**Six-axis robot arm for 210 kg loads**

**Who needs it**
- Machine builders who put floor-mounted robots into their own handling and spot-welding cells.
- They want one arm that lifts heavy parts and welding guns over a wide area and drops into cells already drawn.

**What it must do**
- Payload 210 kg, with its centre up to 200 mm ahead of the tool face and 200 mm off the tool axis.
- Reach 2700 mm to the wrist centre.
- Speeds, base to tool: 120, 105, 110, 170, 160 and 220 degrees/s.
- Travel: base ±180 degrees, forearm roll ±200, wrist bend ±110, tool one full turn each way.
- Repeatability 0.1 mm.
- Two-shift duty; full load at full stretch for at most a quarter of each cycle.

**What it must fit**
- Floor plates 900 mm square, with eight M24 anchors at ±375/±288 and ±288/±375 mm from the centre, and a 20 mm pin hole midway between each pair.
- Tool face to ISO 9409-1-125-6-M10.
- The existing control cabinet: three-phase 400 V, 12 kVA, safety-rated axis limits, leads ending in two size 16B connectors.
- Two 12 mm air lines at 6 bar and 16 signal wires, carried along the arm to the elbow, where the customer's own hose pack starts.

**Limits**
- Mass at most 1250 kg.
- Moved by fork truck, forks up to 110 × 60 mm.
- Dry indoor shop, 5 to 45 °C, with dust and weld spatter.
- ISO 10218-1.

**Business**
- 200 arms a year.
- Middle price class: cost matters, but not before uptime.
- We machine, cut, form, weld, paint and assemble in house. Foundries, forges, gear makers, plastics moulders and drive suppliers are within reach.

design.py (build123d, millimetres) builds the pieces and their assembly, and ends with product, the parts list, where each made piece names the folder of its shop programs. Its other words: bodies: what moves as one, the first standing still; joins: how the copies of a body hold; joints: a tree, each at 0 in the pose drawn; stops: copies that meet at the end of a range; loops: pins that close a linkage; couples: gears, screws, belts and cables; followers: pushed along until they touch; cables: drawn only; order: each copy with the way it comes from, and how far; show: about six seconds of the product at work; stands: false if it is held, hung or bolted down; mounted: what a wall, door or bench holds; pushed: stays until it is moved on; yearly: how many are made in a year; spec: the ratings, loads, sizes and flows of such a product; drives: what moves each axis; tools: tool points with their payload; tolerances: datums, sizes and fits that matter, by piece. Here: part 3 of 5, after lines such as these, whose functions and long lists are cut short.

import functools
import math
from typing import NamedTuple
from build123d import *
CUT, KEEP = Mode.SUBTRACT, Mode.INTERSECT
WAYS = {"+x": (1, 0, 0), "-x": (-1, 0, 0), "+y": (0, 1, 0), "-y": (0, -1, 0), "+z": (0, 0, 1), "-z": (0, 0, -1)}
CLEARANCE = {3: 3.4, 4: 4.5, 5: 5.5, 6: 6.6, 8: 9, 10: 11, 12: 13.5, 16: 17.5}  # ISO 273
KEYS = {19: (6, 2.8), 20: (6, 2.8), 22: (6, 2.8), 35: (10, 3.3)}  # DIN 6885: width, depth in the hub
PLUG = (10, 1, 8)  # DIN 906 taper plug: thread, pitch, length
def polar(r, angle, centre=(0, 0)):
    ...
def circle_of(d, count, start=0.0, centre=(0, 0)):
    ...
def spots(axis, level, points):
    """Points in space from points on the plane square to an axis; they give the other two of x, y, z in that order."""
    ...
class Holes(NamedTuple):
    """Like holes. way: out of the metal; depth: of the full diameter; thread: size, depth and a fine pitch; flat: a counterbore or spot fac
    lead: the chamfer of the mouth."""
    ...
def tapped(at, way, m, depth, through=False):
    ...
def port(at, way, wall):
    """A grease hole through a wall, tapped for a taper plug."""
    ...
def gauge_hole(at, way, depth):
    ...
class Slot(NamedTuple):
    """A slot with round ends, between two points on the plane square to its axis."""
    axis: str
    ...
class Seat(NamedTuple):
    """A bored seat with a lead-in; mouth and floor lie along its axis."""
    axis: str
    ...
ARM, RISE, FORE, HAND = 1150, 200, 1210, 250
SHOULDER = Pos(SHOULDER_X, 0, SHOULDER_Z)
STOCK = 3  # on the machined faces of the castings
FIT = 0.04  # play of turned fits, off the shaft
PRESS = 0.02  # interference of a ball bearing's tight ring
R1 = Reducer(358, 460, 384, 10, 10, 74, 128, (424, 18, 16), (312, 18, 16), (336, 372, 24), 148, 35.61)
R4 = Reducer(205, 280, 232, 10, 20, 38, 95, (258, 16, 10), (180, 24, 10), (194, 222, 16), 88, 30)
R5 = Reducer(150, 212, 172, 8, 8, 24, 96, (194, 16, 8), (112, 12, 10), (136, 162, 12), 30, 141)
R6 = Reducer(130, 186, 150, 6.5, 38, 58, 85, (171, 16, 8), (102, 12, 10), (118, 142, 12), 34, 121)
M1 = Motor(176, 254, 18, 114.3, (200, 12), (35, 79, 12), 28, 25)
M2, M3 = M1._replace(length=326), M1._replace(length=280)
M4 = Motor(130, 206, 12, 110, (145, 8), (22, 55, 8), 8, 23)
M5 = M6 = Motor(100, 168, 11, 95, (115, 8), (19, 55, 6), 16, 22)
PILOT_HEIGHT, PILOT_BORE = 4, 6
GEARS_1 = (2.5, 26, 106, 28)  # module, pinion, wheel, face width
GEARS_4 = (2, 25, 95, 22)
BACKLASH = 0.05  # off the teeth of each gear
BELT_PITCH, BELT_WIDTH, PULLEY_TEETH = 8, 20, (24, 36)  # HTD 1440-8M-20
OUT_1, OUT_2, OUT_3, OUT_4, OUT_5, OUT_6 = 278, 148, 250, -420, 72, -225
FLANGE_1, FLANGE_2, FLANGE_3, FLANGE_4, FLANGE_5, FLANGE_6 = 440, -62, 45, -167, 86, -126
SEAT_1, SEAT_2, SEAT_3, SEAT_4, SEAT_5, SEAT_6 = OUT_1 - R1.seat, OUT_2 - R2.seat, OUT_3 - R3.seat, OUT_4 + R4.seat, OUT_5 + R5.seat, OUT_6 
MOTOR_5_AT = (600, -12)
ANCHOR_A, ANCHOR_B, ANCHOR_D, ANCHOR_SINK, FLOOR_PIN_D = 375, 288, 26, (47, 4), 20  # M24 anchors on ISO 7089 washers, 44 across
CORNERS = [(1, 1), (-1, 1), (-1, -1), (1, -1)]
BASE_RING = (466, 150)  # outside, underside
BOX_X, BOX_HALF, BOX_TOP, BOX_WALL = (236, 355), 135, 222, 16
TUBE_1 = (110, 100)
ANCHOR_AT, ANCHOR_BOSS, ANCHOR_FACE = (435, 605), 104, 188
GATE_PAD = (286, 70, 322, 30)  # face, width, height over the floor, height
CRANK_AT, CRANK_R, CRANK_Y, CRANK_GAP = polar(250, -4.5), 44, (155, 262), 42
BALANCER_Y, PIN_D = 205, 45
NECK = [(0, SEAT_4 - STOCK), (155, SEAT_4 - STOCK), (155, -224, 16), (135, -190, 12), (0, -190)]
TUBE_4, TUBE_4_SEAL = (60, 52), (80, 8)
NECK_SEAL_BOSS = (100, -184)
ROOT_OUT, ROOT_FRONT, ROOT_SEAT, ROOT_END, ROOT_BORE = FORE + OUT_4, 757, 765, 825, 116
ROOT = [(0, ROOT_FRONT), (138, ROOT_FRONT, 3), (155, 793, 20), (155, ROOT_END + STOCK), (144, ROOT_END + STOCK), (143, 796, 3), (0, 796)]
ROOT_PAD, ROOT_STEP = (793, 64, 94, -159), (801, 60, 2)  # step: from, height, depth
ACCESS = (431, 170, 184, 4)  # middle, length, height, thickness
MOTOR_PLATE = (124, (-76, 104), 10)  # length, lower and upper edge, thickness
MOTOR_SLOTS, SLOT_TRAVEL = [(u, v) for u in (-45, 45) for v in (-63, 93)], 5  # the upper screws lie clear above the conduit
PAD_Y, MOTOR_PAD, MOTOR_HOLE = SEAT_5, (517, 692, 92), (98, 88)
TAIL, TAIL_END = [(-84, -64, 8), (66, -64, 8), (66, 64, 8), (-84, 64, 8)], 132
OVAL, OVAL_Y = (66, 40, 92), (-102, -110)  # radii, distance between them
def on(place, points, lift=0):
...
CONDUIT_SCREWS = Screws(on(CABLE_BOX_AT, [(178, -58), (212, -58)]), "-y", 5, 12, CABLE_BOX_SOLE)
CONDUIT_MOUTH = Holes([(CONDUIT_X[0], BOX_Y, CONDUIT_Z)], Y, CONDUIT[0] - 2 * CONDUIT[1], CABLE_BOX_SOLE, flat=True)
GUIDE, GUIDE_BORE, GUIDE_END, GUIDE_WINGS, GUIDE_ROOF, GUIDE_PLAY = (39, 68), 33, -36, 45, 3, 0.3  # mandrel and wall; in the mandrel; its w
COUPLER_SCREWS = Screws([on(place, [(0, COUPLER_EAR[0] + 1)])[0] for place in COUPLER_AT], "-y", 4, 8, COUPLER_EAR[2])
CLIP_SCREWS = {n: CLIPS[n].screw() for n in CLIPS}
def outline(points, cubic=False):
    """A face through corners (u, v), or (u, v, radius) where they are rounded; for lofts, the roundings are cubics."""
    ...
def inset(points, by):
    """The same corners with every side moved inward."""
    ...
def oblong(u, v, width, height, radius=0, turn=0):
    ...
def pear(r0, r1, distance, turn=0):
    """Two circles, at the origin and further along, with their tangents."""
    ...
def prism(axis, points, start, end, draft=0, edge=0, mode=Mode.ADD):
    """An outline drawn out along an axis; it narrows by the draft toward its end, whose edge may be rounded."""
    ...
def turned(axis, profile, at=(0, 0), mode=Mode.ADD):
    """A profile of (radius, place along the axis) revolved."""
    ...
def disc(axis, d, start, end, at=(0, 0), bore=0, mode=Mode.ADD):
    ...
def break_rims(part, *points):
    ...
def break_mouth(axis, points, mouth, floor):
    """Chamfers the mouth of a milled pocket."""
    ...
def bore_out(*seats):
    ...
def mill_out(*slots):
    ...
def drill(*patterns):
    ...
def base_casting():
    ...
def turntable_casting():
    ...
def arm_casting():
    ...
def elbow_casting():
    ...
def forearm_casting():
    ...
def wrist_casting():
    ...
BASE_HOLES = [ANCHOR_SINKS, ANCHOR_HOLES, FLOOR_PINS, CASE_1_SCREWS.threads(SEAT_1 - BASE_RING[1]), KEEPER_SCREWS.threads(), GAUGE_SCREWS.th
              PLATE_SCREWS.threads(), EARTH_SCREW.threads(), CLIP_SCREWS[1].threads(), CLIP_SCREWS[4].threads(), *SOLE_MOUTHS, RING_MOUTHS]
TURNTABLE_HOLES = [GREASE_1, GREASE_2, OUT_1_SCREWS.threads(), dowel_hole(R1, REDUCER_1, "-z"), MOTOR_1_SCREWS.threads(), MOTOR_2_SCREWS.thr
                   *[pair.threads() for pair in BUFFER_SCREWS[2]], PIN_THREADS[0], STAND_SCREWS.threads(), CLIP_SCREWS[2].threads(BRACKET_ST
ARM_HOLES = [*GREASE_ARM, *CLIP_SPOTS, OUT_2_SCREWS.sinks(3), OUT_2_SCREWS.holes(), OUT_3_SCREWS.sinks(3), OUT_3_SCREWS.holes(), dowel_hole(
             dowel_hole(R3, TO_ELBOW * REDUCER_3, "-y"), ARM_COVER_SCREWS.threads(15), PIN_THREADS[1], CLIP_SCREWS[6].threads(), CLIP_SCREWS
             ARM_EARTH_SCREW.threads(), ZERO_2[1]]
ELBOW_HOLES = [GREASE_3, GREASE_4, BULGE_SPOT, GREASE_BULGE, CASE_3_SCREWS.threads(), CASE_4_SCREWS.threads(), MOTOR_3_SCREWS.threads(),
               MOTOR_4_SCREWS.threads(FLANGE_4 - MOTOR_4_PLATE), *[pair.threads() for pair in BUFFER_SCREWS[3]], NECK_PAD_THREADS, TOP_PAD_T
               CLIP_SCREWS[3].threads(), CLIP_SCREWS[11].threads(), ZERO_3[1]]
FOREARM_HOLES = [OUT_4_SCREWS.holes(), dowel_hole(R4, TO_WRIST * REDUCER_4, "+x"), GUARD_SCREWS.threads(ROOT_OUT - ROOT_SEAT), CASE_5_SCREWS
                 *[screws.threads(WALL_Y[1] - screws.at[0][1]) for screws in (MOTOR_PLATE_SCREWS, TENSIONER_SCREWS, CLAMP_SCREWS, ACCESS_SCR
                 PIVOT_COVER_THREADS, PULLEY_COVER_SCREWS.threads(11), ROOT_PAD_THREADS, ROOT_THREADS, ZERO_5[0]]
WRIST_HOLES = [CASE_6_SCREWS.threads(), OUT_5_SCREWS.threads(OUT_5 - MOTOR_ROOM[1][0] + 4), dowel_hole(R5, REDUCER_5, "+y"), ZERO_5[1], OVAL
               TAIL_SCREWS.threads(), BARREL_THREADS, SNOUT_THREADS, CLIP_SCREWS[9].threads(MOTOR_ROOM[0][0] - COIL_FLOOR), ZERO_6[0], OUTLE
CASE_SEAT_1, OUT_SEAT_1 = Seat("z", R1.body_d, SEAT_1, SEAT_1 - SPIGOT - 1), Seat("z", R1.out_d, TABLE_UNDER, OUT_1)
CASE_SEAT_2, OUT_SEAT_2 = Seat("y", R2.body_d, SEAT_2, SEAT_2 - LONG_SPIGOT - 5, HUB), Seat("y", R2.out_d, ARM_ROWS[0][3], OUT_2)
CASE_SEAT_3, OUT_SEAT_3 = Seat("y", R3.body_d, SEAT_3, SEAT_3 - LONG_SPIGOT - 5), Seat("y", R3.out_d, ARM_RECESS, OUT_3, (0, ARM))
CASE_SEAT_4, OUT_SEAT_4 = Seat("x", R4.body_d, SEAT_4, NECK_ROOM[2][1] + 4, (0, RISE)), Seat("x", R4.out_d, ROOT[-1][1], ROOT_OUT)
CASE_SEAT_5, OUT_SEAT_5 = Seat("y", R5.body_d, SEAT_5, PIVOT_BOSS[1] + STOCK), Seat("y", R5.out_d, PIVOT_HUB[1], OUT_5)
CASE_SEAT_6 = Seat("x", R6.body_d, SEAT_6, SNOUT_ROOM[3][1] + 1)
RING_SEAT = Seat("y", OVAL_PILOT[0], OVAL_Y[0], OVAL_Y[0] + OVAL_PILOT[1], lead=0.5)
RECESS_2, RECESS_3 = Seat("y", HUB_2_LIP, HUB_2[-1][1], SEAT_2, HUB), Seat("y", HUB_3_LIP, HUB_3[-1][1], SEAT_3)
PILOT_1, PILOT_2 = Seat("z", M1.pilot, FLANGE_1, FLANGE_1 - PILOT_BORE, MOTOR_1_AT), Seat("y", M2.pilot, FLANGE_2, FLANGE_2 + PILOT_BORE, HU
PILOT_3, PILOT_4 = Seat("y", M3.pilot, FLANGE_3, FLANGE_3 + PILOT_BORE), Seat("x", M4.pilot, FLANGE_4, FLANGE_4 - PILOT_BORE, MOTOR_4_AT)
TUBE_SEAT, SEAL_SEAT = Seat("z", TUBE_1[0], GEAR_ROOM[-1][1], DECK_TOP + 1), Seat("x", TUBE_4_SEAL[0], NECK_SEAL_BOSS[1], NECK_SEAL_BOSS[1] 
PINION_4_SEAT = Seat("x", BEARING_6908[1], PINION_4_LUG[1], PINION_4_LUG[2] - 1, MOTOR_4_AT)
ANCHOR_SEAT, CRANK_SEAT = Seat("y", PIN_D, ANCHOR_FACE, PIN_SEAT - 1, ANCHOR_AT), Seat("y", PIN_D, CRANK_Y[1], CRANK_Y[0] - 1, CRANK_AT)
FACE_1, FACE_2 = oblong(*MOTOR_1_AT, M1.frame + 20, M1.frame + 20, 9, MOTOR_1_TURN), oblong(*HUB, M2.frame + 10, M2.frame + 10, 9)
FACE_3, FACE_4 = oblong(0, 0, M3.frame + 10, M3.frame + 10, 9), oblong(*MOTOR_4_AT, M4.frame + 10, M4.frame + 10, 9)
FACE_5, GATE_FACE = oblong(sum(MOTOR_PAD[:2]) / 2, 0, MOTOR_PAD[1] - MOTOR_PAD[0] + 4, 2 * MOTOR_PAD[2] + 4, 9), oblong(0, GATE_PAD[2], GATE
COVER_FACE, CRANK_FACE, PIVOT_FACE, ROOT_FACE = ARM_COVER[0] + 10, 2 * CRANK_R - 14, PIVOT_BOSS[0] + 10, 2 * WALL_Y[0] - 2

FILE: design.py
KEEPER_SEAT, TRACK = oblong(TRACK_X, 0, KEEPER[0] + 1, KEEPER[1] + 1, 9), oblong(TRACK_X, 0, SLIDER[0] + TRACK_PLAY, 2 * TRACK_END, 9)
GAUGE_SEAT = oblong(GAUGE_AT.position.X, GAUGE_AT.position.Y, GAUGE_BLOCK[0] + 10, GAUGE_FOOT[0] + 6, 5)
STEP_FACE, OVAL_FACE = oblong(ROOT_STEP[0] + 18, 0, 36, ROOT_STEP[1], 5), inset(pear(*OVAL, 180), -STOCK)
# A point on each faced pad whose rim is broken
SOLES = [(sx * ANCHOR_B, sy * (ANCHOR_A + ANCHOR_B) / 2, 0) for sx, sy in CORNERS]
RIM_1, RIM_2, RIM_3, RIM_4 = (on(place, [(0, motor.pilot / 2 + 5)])[0] for place, motor in ((MOTOR_1, M1), (SHOULDER * MOTOR_2, M2), (MOTOR_3, M3), (MOTOR_4, M4)))
RIM_5 = (MOTOR_PAD[1] - 5, PAD_Y, 0)
GATE_RIM, ANCHOR_RIM = (0, GATE_PAD[0], GATE_PAD[2]), (ANCHOR_AT[0], ANCHOR_FACE, ANCHOR_AT[1] + PIN_D / 2 + 5)
NECK_RIM, SKIRT_RIM = (SEAT_4, 0, RISE + NECK[1][0] - 5), (ROOT_END, 0, ROOT[2][0] - 5)


def make_base():
    with BuildPart() as base:
        add(base_casting())
        with BuildPart(mode=CUT):
            prism("z", oblong(0, 0, 900, 900), 0, -10)
            disc("z", BASE_RING[0] + 3, SEAT_1, SEAT_1 + 10)
            for points, floor in ((GAUGE_SEAT, GAUGE_AT.position.Z), (KEEPER_SEAT, KEEPER_AT.position.Z), (TRACK, TRACK_FLOOR)):
                prism("z", points, floor, BOX_TOP + 1)
        bore_out(CASE_SEAT_1)
        for points in (GAUGE_SEAT, KEEPER_SEAT):
            break_mouth("z", points, BOX_TOP, TRACK_FLOOR)
        break_rims(base, *SOLES)
        drill(*BASE_HOLES)
    return base.part


def make_turntable():
    with BuildPart() as table:
        add(turntable_casting())
        with BuildPart(mode=CUT):
            prism("z", FACE_1, FLANGE_1, FLANGE_1 + 10)
            prism("y", FACE_2, FLANGE_2, FLANGE_2 - 10)
            prism("y", GATE_FACE, GATE_PAD[0], GATE_PAD[0] + 10)
            disc("y", ANCHOR_BOSS + 10, ANCHOR_FACE, ANCHOR_FACE + 10, ANCHOR_AT)
        bore_out(OUT_SEAT_1, TUBE_SEAT, PILOT_1, PILOT_2, RECESS_2, CASE_SEAT_2, ANCHOR_SEAT)
        mill_out(ZERO_1[0])
        break_rims(table, RIM_1, RIM_2, GATE_RIM, ANCHOR_RIM)
        drill(*TURNTABLE_HOLES)
    return table.part


def make_lower_arm():
    with BuildPart() as arm:
        add(arm_casting())
        with BuildPart(mode=CUT):
            for place in ARM_COVER_AT:
                disc("y", COVER_FACE, place.position.Y, place.position.Y + 10, (0, place.position.Z))
            disc("y", CRANK_FACE, CRANK_Y[1], CRANK_Y[1] + 10, CRANK_AT)
        bore_out(OUT_SEAT_2, OUT_SEAT_3, CRANK_SEAT)
        mill_out(ZERO_3[0])
        drill(*ARM_HOLES)
    return arm.part


def make_elbow_housing():
    with BuildPart() as elbow:
        add(elbow_casting())
        with BuildPart(mode=CUT):
            prism("y", FACE_3, FLANGE_3, FLANGE_3 - 10)
            prism("x", FACE_4, FLANGE_4, FLANGE_4 + 10)
            disc("x", 2 * NECK[1][0] + 10, SEAT_4, SEAT_4 - 10, (0, RISE))
            disc("x", NECK_SEAL_BOSS[0] + 3, NECK_SEAL_BOSS[1], NECK_SEAL_BOSS[1] + STOCK + 1, (0, RISE))
        bore_out(RECESS_3, CASE_SEAT_3, PILOT_3, CASE_SEAT_4, PILOT_4, PINION_4_SEAT, SEAL_SEAT)
        mill_out(ZERO_4[0])
        break_rims(elbow, RIM_3, RIM_4, NECK_RIM)
        drill(*ELBOW_HOLES)
    return elbow.part


def make_forearm():
    with BuildPart() as forearm:
        add(forearm_casting())
        with BuildPart(mode=CUT):
            disc("x", 2 * ROOT[2][0] + 30, ROOT_END, ROOT_END + 10)
            disc("x", ROOT_FACE, ROOT_FRONT - 1, ROOT_SEAT)
            disc("y", PIVOT_FACE, PAD_Y, PAD_Y - 20)
            prism("y", FACE_5, PAD_Y, PAD_Y - 10)
            prism("y", STEP_FACE, ROOT_PAD[3] + ROOT_STEP[2], ROOT_PAD[3] - 1)
        bore_out(OUT_SEAT_4, CASE_SEAT_5)
        mill_out(ZERO_4[1])
        break_rims(forearm, SKIRT_RIM, RIM_5)
        break_mouth("y", STEP_FACE, ROOT_PAD[3], ROOT_PAD[3] + ROOT_STEP[2])
        drill(*FOREARM_HOLES)
    return forearm.part


def make_wrist_housing():
    with BuildPart() as wrist:
        add(wrist_casting())
        disc("x", R6.flange_d + 10, SEAT_6, SEAT_6 - 10, mode=CUT)
        prism("y", OVAL_FACE, OVAL_Y[0], OVAL_Y[0] - 10, mode=CUT)
        bore_out(CASE_SEAT_6, OUT_SEAT_5, RING_SEAT)
        drill(*WRIST_HOLES)
    return wrist.part


# ---- Turned pieces; each profile runs (radius, z) up its outside and down its inside, and c breaks a corner
def broken(profile):
    """A profile whose corners (radius, z, c) are chamfered by c."""
    points = []
    for k, (r, z, *c) in enumerate(profile):
        for other in (profile[k - 1], profile[(k + 1) % len(profile)]) if c else ():
            points.append(tuple(Vector(r, z) + (Vector(*other[:2]) - Vector(r, z)).normalized() * c[0])[:2])
        points += [] if c else [(r, z)]
    return points


def gear_outline(module, teeth):
    """Involute teeth of 20 degrees, one of them on +x. They are hobbed in tempered steel and induction-hardened, which keeps their form
    without the grinding that carburised teeth need"""
    pitch, alpha = module * teeth / 2, math.radians(20)
    base, tip, root = pitch * math.cos(alpha), pitch + module, pitch - 1.25 * module
    involute = lambda r: math.tan(a := math.acos(min(base / r, 1))) - a
    half = lambda r: math.degrees((math.pi * module / 2 - BACKLASH) / 2 / pitch + involute(pitch) - involute(r))
    foot = max(base, root + 0.3 * module)
    flank = [(root, half(foot) + math.degrees(0.22 * module / root)), *[(r, half(r)) for r in (foot, (foot + tip) / 2, tip)]]
    edges = []
    for k in range(teeth):
        up, down = ([Vector(polar(r, 360 * k / teeth + side * a)) for r, a in flank] for side in (-1, 1))
        edges += [Edge.make_line(*up[:2]), Edge.make_three_point_arc(*up[1:]), Edge.make_line(up[3], down[3]), Edge.make_three_point_arc(*down[:0:-1]),
                  Edge.make_line(down[1], down[0]), Edge.make_line(down[0], Vector(polar(root, 360 * (k + 1) / teeth - flank[0][1])))]
    return Face(Wire(edges))


def keyway(bore, start, end):
    width, depth = KEYS[bore]
    prism("z", oblong((bore / 2 + depth) / 2, 0, bore / 2 + depth, width), start, end, mode=CUT)


def pinion_profile(gears, pinion, motor, stock=0):
    (module, teeth, _, width), (hub, end, _), bore = gears, pinion, motor.shaft[0] / 2 - stock
    tip, start, shoulder = module * (teeth + 2) / 2, end - width - 2, PINION_4_RACE + BEARING_6908[2]
    seat = (hub + PRESS / 2) / 2 + stock
    outside = [(seat, SHOULDER_OF_SHAFT, 1 + stock), (seat, shoulder), (PINION_4_COLLAR / 2, shoulder), (PINION_4_COLLAR / 2, start)] if pinion is PINION_4 else \
        [(hub / 2, SHOULDER_OF_SHAFT, 1), (hub / 2, start)]
    return broken([*outside, (tip, start), (tip, end), (bore, end), (bore, SHOULDER_OF_SHAFT, 1 + stock)])


def make_pinion(gears, pinion, motor):
    with BuildPart() as part:
        turned("z", pinion_profile(gears, pinion, motor))
        extrude(gear_outline(*gears[:2]), pinion[1] + 1, dir=Z, mode=KEEP)
        keyway(motor.shaft[0], 0, pinion[1])
    return part.part


def make_pinion_1():
    return make_pinion(GEARS_1, PINION_1, M1)


def make_pinion_4():
    with BuildPart() as part:
        add(make_pinion(GEARS_4, PINION_4, M4))
        disc("z", PINION_4_COLLAR, PINION_4_RACE - CIRCLIP_SLOT, PINION_4_RACE, bore=CIRCLIP_GROOVE[PINION_4[0]], mode=CUT)
    return part.part


def wheel_profile(gears, reducer, sleeve, stock=0):
    module, _, teeth, width = gears
    tip, rim, low = module * (teeth + 2) / 2, module * (teeth - 14) / 2, -WHEEL_PILOT
    return broken([(tip, low), (tip, low + width), (rim, low + width), (rim, low + width / 2, 2), (sleeve[0] / 2, low + width / 2), (sleeve[0] / 2, -stock),
                   (reducer.input_d / 2 - stock, -stock), (reducer.input_d / 2 - stock, low, 0.5 + stock)])


def make_wheel(gears, reducer, sleeve, screws, place):
    with BuildPart() as part:
        turned("z", wheel_profile(gears, reducer, sleeve))
        extrude(gear_outline(gears[0], gears[2]), 2 * gears[3], dir=Z, both=True, mode=KEEP)
        drill(screws.holes().seen_from(place))
    return part.part


def make_centre_gear_1():
    return make_wheel(GEARS_1, R1, SLEEVE_1, WHEEL_1_SCREWS, WHEEL_1)


def make_centre_gear_4():
    return make_wheel(GEARS_4, R4, SLEEVE_4, WHEEL_4_SCREWS, WHEEL_4)


def make_end_washer(size, m):
    with BuildPart() as washer:
        with BuildSketch():
            Circle(size[0] / 2)
            Circle(CLEARANCE[m] / 2, mode=CUT)
        extrude(amount=size[1])
    return washer.part


def make_pinion_1_washer():
    return make_end_washer(PINION_1[2], M1.shaft[2])


def make_pinion_4_washer():
    return make_end_washer(PINION_4[2], M4.shaft[2])


def make_pulley_washer():
    return make_end_washer(END_WASHER, PULLEY_SCREW.m)


def key_seat(start):
    """For the key of a pulley that starts here on a shaft along z."""
    (length, depth), r, width = PULLEY_KEY, BEARING_6204[0] / 2, KEYS[BEARING_6204[0]][0]
    return Slot("x", *[(0, start + (PULLEY_WIDTH - 1 + side * (length - width)) / 2) for side in (-1, 1)], r, r - depth, width)


PULLEY_SHAFT_SEAT = key_seat(PULLEY_Y[0] - FLANGE_5)
PULLEY_SHAFT_FLOOR = M5.shaft[1] + 14  # room for the keyway's tool to run out


def pulley_shaft_profile():
    (d, end), r, bore, hole = PULLEY_SLEEVE, (BEARING_6204[0] - 0.02) / 2, M5.shaft[0] / 2, CLEARANCE[M5.shaft[2]] / 2
    shoulder, tip = RACE_Y - FLANGE_5, PULLEY_Y[1] - FLANGE_5 - 1
    return broken([(d / 2, SHOULDER_OF_SHAFT, 0.5), (d / 2, end + 6), (PULLEY_SPACER[0] / 2, end + 10), (PULLEY_SPACER[0] / 2, shoulder), (r, shoulder), (r, tip, 0.5),
                   (hole, tip), (hole, PULLEY_SHAFT_FLOOR), (bore, PULLEY_SHAFT_FLOOR), (bore, SHOULDER_OF_SHAFT, 0.5)])


def make_pulley_shaft():
    """It lengthens the shaft of motor 5, and runs in a bearing of its own next to the belt."""
    with BuildPart() as shaft:
        turned("z", pulley_shaft_profile())
        keyway(M5.shaft[0], 0, M5.shaft[1])
        mill_out(PULLEY_SHAFT_SEAT)
    return shaft.part


def housing_profile():
    (d, bore, length), (flange, thick, _), (spigot, deep), seat = HOUSING, HOUSING_FLANGE, HOUSING_SPIGOT, BEARING_6204[1] / 2
    floor = RACE_Y - PAD_Y - 2  # the bearing floats, for the motor's own bearings set the shaft's place
    return broken([(pilot(spigot) / 2, -deep, 0.5), (pilot(spigot) / 2, 0), (flange / 2, 0), (flange / 2, thick, 0.5), (d / 2, thick), (d / 2, length, 0.5), (seat, length, 1),
                   (seat, floor), (bore / 2, floor), (bore / 2, -deep)])


HOUSING_HOLES = HOUSING_SCREWS.holes().seen_from(HOUSING_AT)


def make_pulley_housing():
    with BuildPart() as housing:
        turned("z", housing_profile())
        drill(HOUSING_HOLES)
    return housing.part


def tube_profile(tube, flange, length):
    r = (tube[0] - TUBE_PLAY) / 2
    return broken([(flange[0] / 2, -flange[1], 0.5), (flange[0] / 2, 0), (r, 0), (r, length, 1.5), (tube[1] / 2, length, 1), (tube[1] / 2, -flange[1], 1.5)])


def ring_groove(bore, at, width=O_GROOVE[0], depth=O_GROOVE[1]):
    """For an O-ring on a spigot that goes into this bore."""
    disc("z", bore + 2, at - width / 2, at + width / 2, bore=bore - 2 * depth, mode=CUT)


def make_cable_tube_1():
    with BuildPart() as tube:
        turned("z", tube_profile(TUBE_1, TUBE_1_FLANGE, TUBE_1_LENGTH))
        ring_groove(TUBE_1[0], TUBE_1_GROOVE, *TUBE_O_RING[1:])
        ring_groove(TUBE_1[0], TUBE_LIP / 2)
        drill(TUBE_1_SCREWS.holes().seen_from(TUBE_1_AT))
    return tube.part


TUBE_4_HOLES = [holes.seen_from(TUBE_4_AT) for holes in (TUBE_4_SCREWS.holes(), LINER_SCREWS.threads(TUBE_4_FLANGE[1]))]


def make_cable_tube_4():
    with BuildPart() as tube:
        turned("z", tube_profile(TUBE_4, TUBE_4_FLANGE, TUBE_4_LENGTH))
        ring_groove(TUBE_4[0], TUBE_LIP / 2)
        drill(*TUBE_4_HOLES)
    return tube.part


def liner_profile():
    (d, bore), flange, thick = LINER, TUBE_4_FLANGE[0], LINER_SCREWS.grip
    return broken([(flange / 2, -thick, 0.5), (flange / 2, 0), (d / 2, 0), (d / 2, LINER_LENGTH, 0.5), (bore / 2, LINER_LENGTH, 1.5), (bore / 2, -thick, 2.5)])


LINER_HOLES = [holes.seen_from(LINER_AT) for holes in (LINER_SCREWS.holes(), Holes(TUBE_4_SCREWS.lifted(TUBE_4_SCREWS.grip + LINER_SCREWS.grip), WAYS["-x"], 12, LINER_SCREWS.grip + 0.5))]


def make_tube_liner():
    """Its flange clears the heads of the tube's screws."""
    with BuildPart() as liner:
        turned("z", liner_profile())
        drill(*LINER_HOLES)
    return liner.part


def case_bore(reducer):
    return reducer.out_d + 1


def cap_profile():
    (d, thick, hub, bore, high), seat, spigot = CAP_5, (BEARING_6204[1] - PRESS) / 2, (case_bore(R5) - FIT) / 2
    return broken([(spigot, -CAP_SPIGOT, 0.5), (spigot, 0), (d / 2, 0), (d / 2, thick, 0.5), (hub / 2, thick), (hub / 2, high, 0.5), (seat, high, 0.5),
                   (seat, RACE_Y - CAP_5_Y), (bore / 2, RACE_Y - CAP_5_Y), (bore / 2, -CAP_SPIGOT, 0.5)])


CAP_CIRCLIP = RACE_Y + BEARING_6204[2] - CAP_5_Y
CAP_HOLES = [holes.seen_from(CAP_5_AT) for holes in (CAP_5_SCREWS.holes(), GREASE_5)]

def make_bearing_cap():
    with BuildPart() as cap:
        turned("z", cap_profile())
        ring_groove(case_bore(R5), -CAP_SPIGOT / 2)
        disc("z", CIRCLIP_GROOVE[BEARING_6204[1]], CAP_CIRCLIP, CAP_CIRCLIP + CIRCLIP_SLOT, mode=CUT)
        drill(*CAP_HOLES)
    return cap.part


def adapter_profile():
    spigot, top = (case_bore(R6) - FIT) / 2, FLANGE_6 - ADAPTER_6[1]
    return broken([(spigot, -CAP_SPIGOT, 0.5), (spigot, 0), (ADAPTER_6[0] / 2, 0), (ADAPTER_6[0] / 2, top, 0.5), (M6.pilot / 2, top, 0.5), (M6.pilot / 2, top - PILOT_BORE),
                   (30, top - PILOT_BORE), (30, -CAP_SPIGOT)])


ADAPTER_HOLES = [holes.seen_from(ADAPTER_6_AT) for holes in (ADAPTER_6_SCREWS.holes(), MOTOR_6_SCREWS.threads())]


def make_motor_adapter():
    with BuildPart() as adapter:
        turned("z", adapter_profile())
        ring_groove(case_bore(R6), -CAP_SPIGOT / 2)
        drill(*ADAPTER_HOLES)
    return adapter.part


def flange_profile():
    r, recess, floor = TOOL_FLANGE / 2, TOOL_RECESS[0] / 2, TOOL_FACE - TOOL_RECESS[1]
    return broken([(r, -FLANGE_LIP, 1.5), (r, TOOL_FACE, 1.5), (recess, TOOL_FACE, 1), (recess, floor), (PLUG_BORE / 2, floor), (PLUG_BORE / 2, 0), (R6.out_d / 2, 0), (R6.out_d / 2, -FLANGE_LIP, 0.5)])


PLUG_BORE = PLUG[0] - PLUG[1]
FLANGE_GREASE = port([(0, 0, TOOL_FACE - TOOL_RECESS[1])], "+z", TOOL_FACE - TOOL_RECESS[1])
FLANGE_HOLES = [TOOL_THREADS, TOOL_PIN_HOLE, FLANGE_GREASE, ZERO_6[1],
                *[holes.seen_from(REDUCER_6) for holes in (OUT_6_SCREWS.sinks(TOOL_FACE - OUT_6_SCREWS.grip).chamfered(), OUT_6_SCREWS.holes(), dowel_hole(R6, REDUCER_6, "+x"))]]


def make_tool_flange():
    with BuildPart() as flange:
        turned("z", flange_profile())
        drill(*FLANGE_HOLES)
    return flange.part


def ring_profile():
    (d, high), (spigot, bore, length), seat = RING, RING_SPIGOT, (BEARING_6816[1] - PRESS) / 2
    return broken([(spigot / 2, -length, 0.5), (spigot / 2, 0), (d / 2, 0), (d / 2, high, 1), (seat, high, 0.5), (seat, 0), (bore / 2, 0), (bore / 2, -length, 0.5)])


RING_HOLES = [holes.seen_from(RING_AT) for holes in (RING_SCREWS.sinks(OVAL_Y[0] - OVAL_Y[1] + RING[1] - RING_SCREWS.grip), RING_SCREWS.holes())]


def make_bearing_ring():
    with BuildPart() as ring:
        turned("z", ring_profile())
        drill(*RING_HOLES)
    return ring.part


def pin_profile(stock=0):
    r = (PIN_D - FIT) / 2 + stock
    return broken([(0, -PIN_LENGTH), (r, -PIN_LENGTH, 1.5 + stock), (r, 0), (PIN_HEAD[0] / 2, 0), (PIN_HEAD[0] / 2, PIN_HEAD[1], 1), (0, PIN_HEAD[1])])


def make_balancer_pin():
    at, width, d = PIN_GROOVE
    with BuildPart() as pin:
        turned("z", pin_profile())
        flank = [(d / 2, width / 2), ((PIN_D - FIT) / 2 - PIN_GROOVE_LEAD, width / 2), ((PIN_D - FIT) / 2 + 1, width / 2 + PIN_GROOVE_LEAD + 1)]
        turned("z", [(r, -at - z) for r, z in flank] + [(r, z - at) for r, z in flank[::-1]], mode=CUT)
    return pin.part


# ---- Plates, cut by laser
def make_connector_plate():
    with BuildPart() as plate:
        with BuildSketch():
            RectangleRounded(*PLATE[:2], 6)
            with Locations(*[(u, 0) for u in HAN_AT]):
                RectangleRounded(*HAN_CUTOUT, 2, mode=CUT)
            with Locations((BOARD_U, 0)):
                RectangleRounded(*DOOR_WINDOW, 4, mode=CUT)
            with Locations(*BULKHEAD_AT):
                Circle(BULKHEAD[0] / 2 + 0.2, mode=CUT)
        extrude(amount=PLATE[2])
        drill(PLATE_SCREWS.holes().seen_from(PLATE_AT), *PLATE_HOLES)
    return plate.part


PLATE_HOLES = [HAN_SCREWS.threads(PLATE[2]).seen_from(PLATE_AT), DOOR_SCREWS.threads(PLATE[2]).seen_from(PLATE_AT), Holes(spots("z", PLATE[2], BOARD_POSTS), Z, STANDOFF[0], PLATE[2] + 1)]


def make_battery_door():
    with BuildPart() as door:
        with BuildSketch():
            RectangleRounded(*DOOR[:2], 5)
        extrude(amount=DOOR[2])
        drill(DOOR_SCREWS.holes().seen_from(DOOR_AT))
    return door.part


def make_round_cover(size, screws, place):
    with BuildPart() as cover:
        with BuildSketch():
            Circle(size[0] / 2)
        extrude(amount=size[1])
        drill(screws.holes().seen_from(place))
    return cover.part


def make_arm_cover():
    """One half: it comes off with the harness in place."""
    with BuildPart() as cover:
        with BuildSketch():
            Circle(ARM_COVER[0] / 2)
            Circle(GROMMET[1] / 2, mode=CUT)
            with Locations((GREASE_ARM[0].at[1][0], 0)):
                Circle(DRAIN_HOLE / 2, mode=CUT)
            split(bisect_by=Plane.YZ.offset(COVER_SEAM / 2))
        extrude(amount=ARM_COVER[1])
        drill(ARM_COVER_SCREWS.holes().seen_from(ARM_COVER_AT[0]))
    return cover.part


def make_pivot_cover():
    with BuildPart() as cover:
        add(make_round_cover(PIVOT_COVER, PIVOT_COVER_SCREWS, PIVOT_COVER_AT))
        disc("z", DRAIN_HOLE, 0, PIVOT_COVER[1], GREASE_5.seen_from(PIVOT_COVER_AT).at[0][:2], mode=CUT)
    return cover.part


def make_pulley_cover():
    return make_round_cover(PULLEY_COVER, PULLEY_COVER_SCREWS, PULLEY_COVER_AT)


def make_access_plate():
    with BuildPart() as plate:
        with BuildSketch():
            RectangleRounded(*ACCESS[1:3], 10)
        extrude(amount=ACCESS[3])
        drill(ACCESS_SCREWS.holes().seen_from(ACCESS_AT), Holes(CLAMP_SCREWS.at, WAYS["-y"], CLEARANCE[CLAMP_SCREWS.m], ACCESS[3] + 1).seen_from(ACCESS_AT))
    return plate.part


def make_tail_cover():
    with BuildPart() as cover:
        prism("z", TAIL, 0, TAIL_COVER)
        drill(TAIL_SCREWS.holes().seen_from(TAIL_COVER_AT))
    return cover.part


MOTOR_PLATE_SEATS = [Seat("z", M5.pilot, MOTOR_PLATE[2], MOTOR_PLATE[2] - PILOT_HEIGHT - 0.5, lead=0.5), Seat("z", HOUSING_SPIGOT[0], MOTOR_PLATE[2] - PILOT_HEIGHT - 0.5, -0.5, lead=0.5)]
MOTOR_PLATE_HOLES = [holes.seen_from(MOTOR_PLATE_AT) for holes in (MOTOR_5_SCREWS.threads(MOTOR_PLATE[2]), HOUSING_SCREWS.threads(MOTOR_PLATE_SEATS[0].floor))]


def motor_plate_blank():
    length, (low, high), thick = MOTOR_PLATE
    with BuildPart() as plate:
        with BuildSketch():
            with Locations((0, (low + high) / 2)):
                RectangleRounded(length, high - low, 6)
            Circle(HOUSING_SPIGOT[0] / 2 - STOCK, mode=CUT)
            with Locations(*MOTOR_SLOTS):
                SlotCenterToCenter(2 * SLOT_TRAVEL, CLEARANCE[MOTOR_PLATE_SCREWS.m], mode=CUT)
        extrude(amount=thick)
    return plate.part


def make_motor_plate():
    """Its two bores, cut in one set-up, put the pulley's bearing in line with the motor."""
    with BuildPart() as plate:
        add(motor_plate_blank())
        bore_out(*MOTOR_PLATE_SEATS)
        drill(*MOTOR_PLATE_HOLES)
    return plate.part


KEEPER_HOLES = KEEPER_SCREWS.holes().seen_from(KEEPER_AT)


def make_stop_keeper():
    with BuildPart() as keeper:
        with BuildSketch():
            RectangleRounded(*KEEPER[:2], 9)
            SlotCenterToCenter(2 * TRAVEL + TRACK_BUFFER[1], SLIDER_NOSE[0] + 1.5, 90, mode=CUT)
        extrude(amount=KEEPER[2])
        drill(KEEPER_HOLES)
    return keeper.part


OVAL_HOLES = [holes.seen_from(OVAL_AT) for holes in (OVAL_SCREWS.sinks(OVAL_Y[0] - OVAL_Y[1] - OVAL_SCREWS.grip), OVAL_SCREWS.holes(), RING_SCREWS.holes())]


def make_oval_plate():
    with BuildPart() as plate:
        prism("z", pear(*OVAL, 180), 0, OVAL_Y[0] - OVAL_Y[1])
        disc("z", OVAL_BORE, 0, 10, mode=CUT)
        drill(*OVAL_HOLES)
    return plate.part


CONDUIT_FLANGE_HOLES = [CONDUIT_SCREWS.threads(CONDUIT_FLANGE_THICK).seen_from(CONDUIT_FLANGE_AT)]


def make_conduit_flange():
    with BuildPart() as flange:
        prism("z", CONDUIT_FLANGE, 0, CONDUIT_FLANGE_THICK)
        disc("z", CONDUIT[0] + 0.3, 0, CONDUIT_FLANGE_THICK, CONDUIT_MOUTH.seen_from(CONDUIT_FLANGE_AT).at[0][:2], mode=CUT)
        drill(*CONDUIT_FLANGE_HOLES)
    return flange.part


CLAMP_HOLES = [CLAMP_SCREWS._replace(at=CLAMP_SCREWS.at[:2]).holes().seen_from(CLAMP_AT[0])]


def make_conduit_clamp(d=CONDUIT[0]):
    """A slit collar on a foot; its lower screw draws the slit shut."""
    with BuildPart() as clamp:
        with BuildSketch():
            with Locations((0, CLAMP_CAP)):
                Rectangle(CLAMP[0], CLAMP_CAP + PAD_Y - CONDUIT_Y, align=(Align.CENTER, Align.MAX))
            Circle(d / 2 + 0.02, mode=CUT)
            Rectangle(CLAMP[0], CLAMP_GAP, align=(Align.MAX, Align.CENTER), mode=CUT)
        extrude(amount=CLAMP[1])
        drill(*CLAMP_HOLES)
    return clamp.part


def make_sleeve_clamp():
    return make_conduit_clamp(CONDUIT_SLEEVE[0])


STAND_PLATE_HOLES = CLIP_SCREWS[5].threads(SHEET).seen_from(STAND_PLATE_AT)


def make_harness_plate():
    with BuildPart() as plate:
        prism("z", STAND_PLATE, 0, STAND_PLATE_SCREWS.grip)
        drill(STAND_PLATE_SCREWS.holes().seen_from(STAND_PLATE_AT), STAND_PLATE_HOLES)
    return plate.part


# ---- Bent brackets: the foot lies on z = 0 toward -y, the upright's back on y = 0
def bent(width, high, foot, lip=0):
    outer = BEND_R + SHEET
    top = [(0, high - SHEET, BEND_R), (lip, high - SHEET), (lip, high), (-SHEET, high, outer)] if lip else [(0, high), (-SHEET, high)]
    prism("x", [(-foot, 0), (0, 0, outer), *top, (-SHEET, SHEET, BEND_R), (-foot, SHEET)], -width / 2, width / 2)


STAND_HOLES = [STAND_PLATE_SCREWS.threads(SHEET).seen_from(STAND_AT)]


def make_harness_stand():
    with BuildPart() as stand:
        bent(*STAND, STAND_FOOT)
        disc("z", STAND_NOTCH, 0, SHEET, (0, -STAND_AT.position.Y), mode=CUT)
        drill(STAND_SCREWS.holes().seen_from(STAND_AT), *STAND_HOLES)
    return stand.part


USER_HOLES = [CLIP_SCREWS[10].threads(SHEET).seen_from(USER_AT)]


def make_user_bracket():
    with BuildPart() as bracket:
        bent(*USER, USER_FOOT, USER_LIP)
        drill(USER_SCREWS.holes().seen_from(USER_AT), Holes(spots("y", 0, [*USER_BULKHEADS, *FOREARM_PLUGS.values()]), Y, BULKHEAD[0] + 0.4, SHEET + 1), *USER_HOLES)
    return bracket.part


GUARD_HOLES = [CLIP_SCREWS[8].threads(SHEET).seen_from(GUARD_AT)]


def make_cable_guard():
    with BuildPart() as guard:
        bent(*GUARD, GUARD_FOOT, GUARD_LIP)
        drill(GUARD_SCREWS.holes().seen_from(GUARD_AT), *GUARD_HOLES)
    return guard.part


# ---- Sawn, bent and milled pieces
TENSIONER_HOLES = [holes.seen_from(TENSIONER_AT) for holes in (TENSIONER_SCREWS.holes(), JACK_SCREWS.threads(TENSIONER[0]))]
GAUGE_HOLES = [GAUGE_SCREWS.holes().seen_from(GAUGE_AT), gauge_hole((0, 0, 0), "-z", 10)]


def make_stop_slider():
    with BuildPart() as slider:
        prism("z", oblong(0, 0, *SLIDER[:2], 3), 0, SLIDER[2])
        disc("z", SLIDER_NOSE[0], SLIDER[2], SLIDER_NOSE[1])
    return slider.part


def make_tensioner():
    with BuildPart() as block:
        Box(*TENSIONER, align=(Align.CENTER, Align.CENTER, Align.MIN))
        drill(*TENSIONER_HOLES)
    return block.part


def make_zero_block():
    with BuildPart() as block:
        prism("z", oblong(0, 0, GAUGE_BLOCK[0], GAUGE_FOOT[0]), 0, GAUGE_FOOT[1])
        prism("z", oblong(0, 0, *GAUGE_BLOCK[:2]), GAUGE_FOOT[1], GAUGE_BLOCK[2])
        mill_out(ZERO_1[1])
        drill(*GAUGE_HOLES)
    return block.part


def make_conduit_sleeve():
    d, wall, start, end = CONDUIT_SLEEVE
    return make_ring(d - 2 * wall, d, 0, end - start)


CONDUIT_AT = Pos(CONDUIT_X[0], CONDUIT_Y, CONDUIT_Z)
CONDUIT_LEGS = (CONDUIT_X[1] - CONDUIT_X[0], CONDUIT_Y - BOX_Y - 1)


def make_conduit():
    with BuildPart() as conduit:
        with BuildLine() as path:
            FilletPolyline((CONDUIT_LEGS[0], 0), (0, 0), (0, -CONDUIT_LEGS[1]), radius=CONDUIT_R)
        with BuildSketch(Plane.YZ.offset(CONDUIT_LEGS[0])):
            Circle(CONDUIT[0] / 2)
            Circle(CONDUIT[0] / 2 - CONDUIT[1], mode=CUT)
        sweep(path=path.line)
    return conduit.part


CABLE_BOX_HOLES = [holes.seen_from(CABLE_BOX_AT) for holes in (LID_SCREWS.threads(), CONDUIT_SCREWS.holes(), COUPLER_SCREWS.threads(CABLE_BOX_FLOOR))]
CABLE_BOX_INLET = CONDUIT_MOUTH.seen_from(CABLE_BOX_AT).at[0][:2]
CABLE_BOX_RIMS = [(0, CABLE_BOX[0] - 5, z) for z in (0, CABLE_BOX_HIGH)]


def cable_box_sole():
    with BuildSketch() as sole:
        add(outline(pear(*CABLE_BOX)))
        add(outline(CABLE_BOX_LUG))
        Circle(CABLE_BOX_COLLAR / 2)
        fillet([v for v in sole.vertices() if v.Y < -30 and 150 < v.X < 230 and v.Y > -55 or 20 < v.X < 40], 9)
    return sole.sketch


def make_cable_box():
    with BuildPart() as box:
        extrude(cable_box_sole(), CABLE_BOX_SOLE, dir=Z)
        prism("z", pear(*CABLE_BOX), CABLE_BOX_SOLE, CABLE_BOX_HIGH)
        hub = (BEARING_6816[0] - FIT) / 2
        turned("z", broken([(0, 0), (0, -CABLE_BOX_HUB), (hub, -CABLE_BOX_HUB, 0.5), (hub, 0)]))
        prism("z", inset(pear(*CABLE_BOX), CABLE_BOX_WALL), CABLE_BOX_FLOOR, CABLE_BOX_HIGH, mode=CUT)
        bore_out(Seat("z", CABLE_BOX_BORE, -CABLE_BOX_HUB, CABLE_BOX_SOLE))
        disc("z", CONDUIT_MOUTH.d, 0, CABLE_BOX_SOLE, CABLE_BOX_INLET, mode=CUT)
        break_rims(box, *CABLE_BOX_RIMS)
        drill(*CABLE_BOX_HOLES)
    return box.part


def make_cable_box_lid():
    with BuildPart() as lid:
        prism("z", pear(*CABLE_BOX), 0, LID[0])
        fillet(lid.faces().sort_by(Axis.Z)[-1].edges(), LID[1])
        break_rims(lid, (0, 0, 0))
        drill(LID_SCREWS.holes().seen_from(LID_AT))
    return lid.part


def make_coil_guide():
    """It lines the box's bore, and the lid shuts it in; the bands come in between its wings."""
    (mandrel, wall), r, top = GUIDE, CABLE_BOX_BORE / 2 - GUIDE_PLAY, CABLE_BOX_HIGH - GUIDE_PLAY
    with BuildPart() as guide:
        prism("z", inset(pear(*CABLE_BOX), CABLE_BOX_WALL + GUIDE_PLAY), CABLE_BOX_FLOOR, top)
        split(bisect_by=Plane.YZ.offset(GUIDE_WINGS), keep=Keep.BOTTOM)
        prism("z", oblong(GUIDE_WINGS, 0, 2 * GUIDE_WINGS, wall), CABLE_BOX_FLOOR, top - GUIDE_ROOF, mode=CUT)
        disc("z", wall, CABLE_BOX_FLOOR, top - GUIDE_ROOF, mode=CUT)
        turned("z", [(wall / 2, GUIDE_END, 1.5), (r, GUIDE_END), (r, CABLE_BOX_FLOOR), (wall / 2, CABLE_BOX_FLOOR)])
        turned("z", [(GUIDE_BORE / 2, GUIDE_END), (mandrel / 2, GUIDE_END, 2), (mandrel / 2, top), (GUIDE_BORE / 2, top)])
    return guide.part


def make_brake_board():
    with BuildPart() as board:
        with BuildSketch():
            Rectangle(*BOARD[:2])
            with GridLocations(2 * BOARD_HOLES[0], 2 * BOARD_HOLES[1], 2, 2):
                Circle(1.6, mode=CUT)
            with Locations(CELL_AT), Locations((-CELL_PEGS[1], -CELL_PEGS[2]), CELL_PEGS[1:]):
                Circle(CELL_PEGS[0] / 2, mode=CUT)
        extrude(amount=BOARD[2])
    return board.part


# ---- Bought units
def make_ring(bore, d, start, end):
    with BuildPart() as ring:
        disc("z", d, start, end, bore=bore)
    return ring.part


def make_o_ring(d, cord=O_RING):
    with BuildPart() as ring:
        Torus(d / 2, cord / 2)
    return ring.part


def make_lip_seal(shaft, d, start, end):
    """Its lip is drawn free, inside the shaft's diameter."""
    with BuildPart() as seal:
        turned("z", [(shaft / 2 + 0.5, start), (d / 2, start), (d / 2, end), (shaft / 2 + 0.5, end), (shaft / 2 - SEAL_LIP, (start + end) / 2)])
    return seal.part


def o_groove(d, face, inward):
    disc("z", d + O_GROOVE[0], face, face + inward * O_GROOVE[1], bore=d - O_GROOVE[0], mode=CUT)


def pilot(d):
    """A pilot of h7, at the middle of its band."""
    return d - round(0.0017 * math.sqrt(d), 2)


def case_o_ring(reducer):
    return reducer.body_d + 6


def out_o_ring(reducer):
    """It lies inside the ring of screws; on reducer 5, whose screws start in the grease, outside it."""
    return reducer.out_bolts[0] + (reducer.out_bolts[2] + 10) * (1 if reducer is R5 else -1)


def spigot_o_ring(bore):
    return bore - 2 * O_GROOVE[1] + O_RING


def motor_o_ring(motor):
    return round(motor.pilot) + 6


O_RING_SUNK = O_GROOVE[1] - O_RING / 2
REAR_SEAL = REAR_GAP - R1.length + R1.mouth + 8  # reducer 1 stands open below, and has its seal again so far down


def races(reducer):
    """Where the two main bearings start."""
    return -reducer.mouth - reducer.race[2] - 12, -reducer.length + 14


def seal_room(reducer):
    return reducer.out_d, min(reducer.out_d + 14, reducer.body_d - 8), -reducer.mouth - 8, -reducer.mouth - 1


def make_main_bearing(reducer):
    return make_ring(reducer.race[0] + 0.1, reducer.race[1], 0, reducer.race[2])


def make_reducer_case(r, holes):
    mouth_d = max(r.body_d, TOOL_FLANGE - 4)
    with BuildPart() as case:
        turned("z", broken([(case_bore(r) / 2, -r.length, 1), (pilot(r.body_d) / 2, -r.length, 1), (pilot(r.body_d) / 2, -r.seat), (r.flange_d / 2, -r.seat), (r.flange_d / 2, -r.top, 1),
                            *([(mouth_d / 2, -r.top), (mouth_d / 2, -r.mouth, 1)] if r.top > r.mouth else []), (case_bore(r) / 2, -r.mouth)]))
        for z in races(r):
            disc("z", r.race[1], z, z + r.race[2], mode=CUT)
        _, d, z0, z1 = seal_room(r)
        disc("z", d, z0, z1, mode=CUT)
        o_groove(case_o_ring(r), -r.seat, 1)
        if r is R1:
            disc("z", d, z0 + REAR_SEAL, z1 + REAR_SEAL, mode=CUT)
            width, inner, floor = NOTCH
            with PolarLocations(inner + width / 2, r.case_bolts[1]), Locations((0, 0, floor - r.seat)):
                Box(width, width, r.seat, align=(Align.CENTER, Align.CENTER, Align.MIN), mode=CUT)
        drill(*holes)
    return case.part


def make_reducer_output(r, holes, lip=None):
    """The carrier; a hollow one has a lip for the cable tube, given by its bore and its face."""
    end, (d, length, at) = REAR_GAP - r.length, dowel(r)
    with BuildPart() as carrier:
        turned("z", broken([(r.input_d / 2 + 0.5, end), (pilot(r.out_d) / 2, end), (pilot(r.out_d) / 2, 0, 0.5), (r.input_d / 2 + 0.5, 0)]))
        if lip:
            inner = lip[1] + (TUBE_LIP if lip[1] else -TUBE_LIP)
            turned("z", broken([(lip[0] / 2, lip[1], 1), (r.input_d / 2 + 1, lip[1]), (r.input_d / 2 + 1, inner), (lip[0] / 2, inner)]))
            for z in SLEEVE_RACES[r]:
                disc("z", r.input_d + SLEEVE_RACE[0] + FIT, z - FIT, z + SLEEVE_RACE[1] + FIT, mode=CUT)
        for z in races(r):
            disc("z", r.out_d + 2, z - 0.05, z + r.race[2] + 0.05, bore=r.race[0], mode=CUT)
        if r is R4:
            disc("z", OUTLET_4_ROOM[0], -TUBE_LIP - OUTLET_4_ROOM[1], -TUBE_LIP, mode=CUT)
        if r is R5:
            disc("z", BEARING_6003[1], -BEARING_6003[2] - 2, 0, mode=CUT)
        o_groove(out_o_ring(r), 0, -1)
        disc("z", d, -length / 2, 0, tuple(at.position)[:2], mode=CUT)
        drill(*holes)
    return carrier.part


def make_input_sleeve(r, sleeve, screws, place):
    with BuildPart() as part:
        disc("z", r.input_d - FIT, 0, sleeve[1] - sleeve[2], bore=sleeve[0])
        for z in SLEEVE_RACES[r]:
            race = z - sleeve[2] if sleeve[2] > 0 else sleeve[1] - z - SLEEVE_RACE[1]
            disc("z", r.input_d + SLEEVE_RACE[0], race, race + SLEEVE_RACE[1], bore=sleeve[0])
        drill(screws.threads().seen_from(place))
    return part.part


def make_input_gear(r, motor):
    d, length, m = motor.shaft
    with BuildPart() as part:
        disc("z", r.input_d, SHOULDER_OF_SHAFT, INPUT_LENGTH[d], bore=CLEARANCE[m])
        disc("z", d, 0, length + 2, mode=CUT)
        keyway(d, 0, length + 2)
    return part.part


def shaft_key(d, start, end):
    width, depth = KEYS[d]
    prism("z", oblong((d / 2 + depth - 0.3) / 2, 0, d / 2 + depth - 0.3, width - 0.04), start, end)


def make_input_shaft():
    """Of reducer 5, from the face of its pulley; it runs in the carrier at one end and in the cap at the other."""
    d, start, shoulder = BEARING_6204[0], OUT_5 + 2 - PULLEY_Y[0], RACE_Y - PULLEY_Y[0]
    with BuildPart() as shaft:
        disc("z", BEARING_6003[0] - FIT, start, shoulder)
        turned("z", broken([(0, start + BEARING_6003[2] + 0.5), (INPUT_SEAL[0] / 2, start + BEARING_6003[2] + 0.5, 3), (INPUT_SEAL[0] / 2, shoulder, 1), (0, shoulder)]))
        disc("z", d - 0.02, shoulder, PULLEY_WIDTH - 1)
        drill(PULLEY_SCREW.threads().seen_from(PULLEY_5_AT))
        mill_out(key_seat(0))
    return shaft.part


def make_pulley_key():
    seat = key_seat(0)
    with BuildPart() as key:
        with BuildSketch(Plane.YZ.offset(seat.floor)):
            with Locations((Vector(seat.start) + Vector(seat.end)) / 2):
                SlotOverall(PULLEY_KEY[0] - 0.1, seat.width - 0.02, 90)
        extrude(amount=seat.width)
    return key.part

def pulley_rim(d, teeth):
    """HTD grooves: a round root, flanks that flare toward the rim, and rounded tips."""
    (root, depth, flare, tip), r = PULLEY_GROOVE, d / 2
    centre, across, along = Vector(r - depth + root, 0), Vector(polar(1, 90 + flare)), Vector(polar(1, flare))
    foot = centre + across * (root + tip)
    nose = foot + along * (math.sqrt(foot.dot(along) ** 2 + (r - tip) ** 2 - foot.length ** 2) - foot.dot(along))
    half = [centre + across * root, nose - across * tip, nose + (nose.normalized() - across).normalized() * tip, nose.normalized() * r]
    edges = []
    for k in range(teeth):
        left, right, following = ([Vector(p.X, side * p.Y).rotate(Axis.Z, 360 * n / teeth) for p in half] for side, n in ((-1, k), (1, k), (-1, k + 1)))
        edges += [Edge.make_three_point_arc(*left[:0:-1]), Edge.make_line(left[1], left[0]), Edge.make_three_point_arc(left[0], polar(r - depth, 360 * k / teeth), right[0]),
                  Edge.make_line(*right[:2]), Edge.make_three_point_arc(*right[1:]), Edge.make_three_point_arc(right[3], polar(r, 360 * (k + 0.5) / teeth), following[3])]
    return Face(Wire(edges))


def make_pulley(k):
    """The small one has flanges."""
    with BuildPart() as pulley:
        extrude(pulley_rim(PULLEY_D[k], PULLEY_TEETH[k]), PULLEY_WIDTH, dir=Z)
        for start in () if k else (0, PULLEY_WIDTH - PULLEY_FLANGE[1]):
            disc("z", PULLEY_FLANGE[0], start, start + PULLEY_FLANGE[1])
        disc("z", BEARING_6204[0], 0, PULLEY_WIDTH, mode=CUT)
        keyway(BEARING_6204[0], 0, PULLEY_WIDTH)
    return pulley.part


def make_circlip(size):
    """For a bore or a shaft of this size, as it lies in its groove."""
    (thick, width), groove = CIRCLIP, CIRCLIP_GROOVE[size]
    free = groove + math.copysign(2 * width, size - groove)
    with BuildPart() as clip:
        disc("z", max(groove, free), 0, thick, bore=min(groove, free))
        prism("z", [(0, 0), polar(size, -9), polar(size, 9)], 0, thick, mode=CUT)
        for side in (1, -1):
            disc("z", 2, 0, thick, polar((size + free) / 4, side * 15), mode=CUT)
    return clip.part


def four_times(quarter):
    return [(*tuple(Vector(u, v).rotate(Axis.Z, 90 * k))[:2], r) for k in range(4) for u, v, r in quarter]


def motor_rooms(m):
    """Stator, rear shield and brake along the axis, and the two bearings: bore, outside, start, end."""
    f, d = m.frame, m.shaft[0]
    stator, shield, brake = (0.52 * f - m.length, -m.flange - 0.18 * f), (0.36 * f - m.length, 0.45 * f - m.length), (0.1 * f - m.length, 0.36 * f - m.length)
    return stator, shield, brake, [(d + 5, 2 * d + 6, z - 0.09 * f, z) for z in (-6, shield[1])]


def motor_plugs(m, rear=False):
    """The mouth of the power plug and of the encoder plug, and the way that their cables leave."""
    if rear:
        return [((10, side * 0.38 * m.frame, -m.length - 24), (0, 0, -1)) for side in (1, -1)]
    return [((m.frame / 2 + PLUG_OUT * m.plug_d, side * max(PLUG_AT * m.frame, m.plug_d * 0.8), PLUG_REACH - m.length), Z) for side in (1, -1)]


def make_motor_housing(m, rear=False, eye=0):
    f, h, flute = m.frame, m.frame / 2, m.frame * 0.325
    stator, shield, brake, bearings = motor_rooms(m)
    with BuildPart() as housing:
        prism("z", four_times([(h, h - 0.08 * f, 3), (h - 0.08 * f, h, 3)]), 0, -m.flange)
        disc("z", pilot(m.pilot), 0, PILOT_HEIGHT)
        prism("z", four_times([(h, flute, 3), (flute, flute, 0.06 * f), (flute, h, 3)]), -m.flange, -m.length)
        for a, b in CORNERS:
            prism("z", oblong(a * 0.18 * f, b * h, 0.08 * f, 0.05 * f, 1.5), -m.flange, -m.length, mode=CUT)
        # seam of the end shield; the large motors have a drain hole in each of the two flutes at -x and a thread on either side for a second eye bolt
        with BuildPart(mode=CUT):
            prism("z", oblong(0, 0, f + 2, f + 2), 0.05 * f - m.length, 0.05 * f + 1 - m.length)
            prism("z", four_times([(h - 1, flute - 1, 2), (flute - 1, flute - 1, 0.06 * f), (flute - 1, h - 1, 2)]), -m.length, 0, mode=CUT)
        if m.cap > 20:
            for side in (1, -1):
                disc("x", 6, -flute + 4, -flute - 2, (side * 0.43 * f, -0.36 * f), mode=CUT)
                disc("y", 8, side * (h - 8), side * h, (-0.26 * f, 0.3 * f - m.length), mode=CUT)
        # encoder cover with its cap, and the heads of the tie screws
        if m.cap > 10:
            prism("z", four_times([(0.4 * f, 0.22 * f, 4), (0.22 * f, 0.4 * f, 4)]), -m.length, -m.length - 0.04 * f)
        turned("z", [(0, -m.length), (0.33 * f, -m.length), (0.25 * f, -m.length - m.cap, 3), (0, -m.length - m.cap)])
        heads = [(u, v) for u, v, _ in four_times([(0.45 * f, 0.272 * f, 0), (0.272 * f, 0.45 * f, 0)])]
        with Locations(*spots("z", -m.length, heads)):
            Cylinder(0.032 * f, 0.045 * f, align=(Align.CENTER, Align.CENTER, Align.MAX))
        with Locations(*spots("z", -m.length - 0.045 * f, heads)):
            Cylinder(0.016 * f, 0.05 * f, mode=CUT)
        if m.cap > 20:
            with Locations(*spots("z", -m.length - 0.04 * f, [(u, v) for u, v, _ in four_times([(0.345 * f, 0.2 * f, 0), (0.2 * f, 0.345 * f, 0)])])):
                Cylinder(3.5, 8)
        for (x, y, z), _ in motor_plugs(m, rear):
            r = m.plug_d / 2
            if rear:
                disc("z", m.plug_d, -m.length, z, (x, y))
            else:
                disc("x", m.plug_d - 3, h - 5, x, (y, r + 3 - m.length))
                turned("z", [(0, -m.length), (r, -m.length, r / 2), (r, z - 22), (r - 2, z - 22), (r - 2, z - 18), (r + 0.5, z - 18), (r + 0.5, z, 1), (0, z)], (x, y))
        if eye:
            disc("x", 12, h - 5, h + 10, (flute - 7, eye - m.length))
            with Locations((h + 17, flute + 6, eye - m.length)):
                Torus(14, 3.5)
        drill(Holes(spots("z", 0, circle_of(m.bolts[0], 4, 45)), Z, CLEARANCE[m.bolts[1]], m.flange, flat=True))
        if m.frame > 100:
            o_groove(motor_o_ring(m), 0, -1)
        with BuildPart(mode=CUT):
            disc("z", bearings[0][0] + 1, -m.length, PILOT_HEIGHT)
            disc("z", 0.82 * f, shield[1], stator[1] + 0.06 * f)
            disc("z", 0.76 * f, brake[0] - 2, brake[1])
            disc("z", 0.36 * f, brake[0], 4 - m.length - m.cap)
            for _, d, z0, z1 in bearings:
                disc("z", d, z0, z1)
    return housing.part


def make_stator(m):
    return make_ring(0.52 * m.frame, 0.82 * m.frame, *motor_rooms(m)[0])


def make_brake(m):
    return make_ring(m.shaft[0] + 6, 0.76 * m.frame, *motor_rooms(m)[2])


def make_encoder(m):
    return make_ring(11, 0.36 * m.frame, 0.07 * m.frame - m.length, 8 - m.length - m.cap)


def make_motor_bearing(m):
    bore, d, z0, z1 = motor_rooms(m)[3][0]
    return make_ring(bore, d, 0, z1 - z0)


def make_rotor(m):
    (d, length, thread), (stator, _, brake, bearings) = m.shaft, motor_rooms(m)
    journal, core = (bearings[0][0] - 0.06) / 2, 0.26 * m.frame - 0.7
    collar = journal + 3
    with BuildPart() as rotor:
        turned("z", broken([(0, 10 - m.length - m.cap), (5, 10 - m.length - m.cap), (5, brake[0]), (journal, brake[0]), (journal, bearings[1][3] + 0.05), (collar, bearings[1][3] + 0.05),
                            (collar, stator[0]), (core, stator[0]), (core, stator[1]), (collar, stator[1]), (collar, stator[1] + 0.05 * m.frame), (journal, stator[1] + 0.05 * m.frame),
                            (journal, SHOULDER_OF_SHAFT), ((d - 0.02) / 2, SHOULDER_OF_SHAFT), ((d - 0.02) / 2, length, 0.5), (0, length)]))
        shaft_key(d, SHOULDER_OF_SHAFT + 5, length - 3)
        drill(shaft_thread(m))
    return rotor.part


def shaft_thread(m):
    return tapped([(0, 0, m.shaft[1])], "+z", m.shaft[2], 2.5 * m.shaft[2])


def make_belt():
    small, big = (d / 2 for d in PULLEY_D)
    loop = pear(big, small, math.hypot(*MOTOR_5_AT), -math.degrees(math.atan2(MOTOR_5_AT[1], MOTOR_5_AT[0])))
    with BuildPart() as belt:
        edges = (PULLEY_WIDTH - BELT_WIDTH) / 2, (PULLEY_WIDTH + BELT_WIDTH) / 2
        prism("z", inset(loop, -BELT_BACK), *edges)
        prism("z", loop, *edges, mode=CUT)
    return belt.part


def raceway(size):
    """The inner ring's outside radius, and the groove that the balls run in: its floor's radius, and its sides."""
    bore, d, width = size
    return (bore + 0.32 * (d - bore)) / 2, (bore + 0.22 * (d - bore)) / 2, 0.3 * width, 0.7 * width


def make_bearing_inner(size):
    r, floor, start, end = raceway(size)
    with BuildPart() as ring:
        turned("z", [(size[0] / 2, 0), (r, 0), (r, start), (floor, start), (floor, end), (r, end), (r, size[2]), (size[0] / 2, size[2])])
    return ring.part


def make_bearing_outer(size):
    (_, d, width), (r, floor, start, end), play = size, raceway(size), 0.02
    inner, middle = r + 0.05, (r + d / 2) / 2
    half = [(d / 2, 0), (middle, 0), (middle, 0.3), (inner, 0.3), (inner, start + play), (floor + play, start + play)]
    with BuildPart() as ring:
        turned("z", half + [(radius, width - z) for radius, z in half[::-1]])
    return ring.part


def make_balancer_cylinder():
    x, y, z = ACCUMULATOR_AT
    middle, length, high, _, across = VALVE_BLOCK
    with BuildPart() as cylinder:
        turned("x", broken([(0, BARREL_X[0]), (BARREL_D / 2, BARREL_X[0], 4), (BARREL_D / 2, BARREL_X[1], 4), (0, BARREL_X[1])]))
        prism("z", [(-EYE[0] / 2, -EYE[0] / 2, EYE[0] / 2 - 1), (BARREL_X[0], -EYE[0] / 2), (BARREL_X[0], EYE[0] / 2), (-EYE[0] / 2, EYE[0] / 2, EYE[0] / 2 - 1)], -EYE[1] / 2, EYE[1] / 2)
        prism("z", oblong(middle, high - 6, length, high - 4, 4), *across)
        for u in (middle - 14, middle + 18):
            disc("y", 18, high, high + 33, (u, -30))
        with Locations(Pos(x, y, z) * Rot(0, 0, ACCUMULATOR_TILT)):
            add(Solid.revolve(outline([(w, r, *round_) for r, w, *round_ in ACCUMULATOR]), 360, Axis.X))
            r, w, bead = ACCUMULATOR_SEAM
            add(Solid.make_torus(r - 1, bead, Plane.YZ.offset(w)))
        disc("x", BARREL_BORE, *BARREL_ROOM, mode=CUT)
        disc("x", ROD_D + 0.1, BARREL_ROOM[1], BARREL_X[1], mode=CUT)
        Sphere((EYE_BALL + FIT) / 2, mode=CUT)
    return cylinder.part
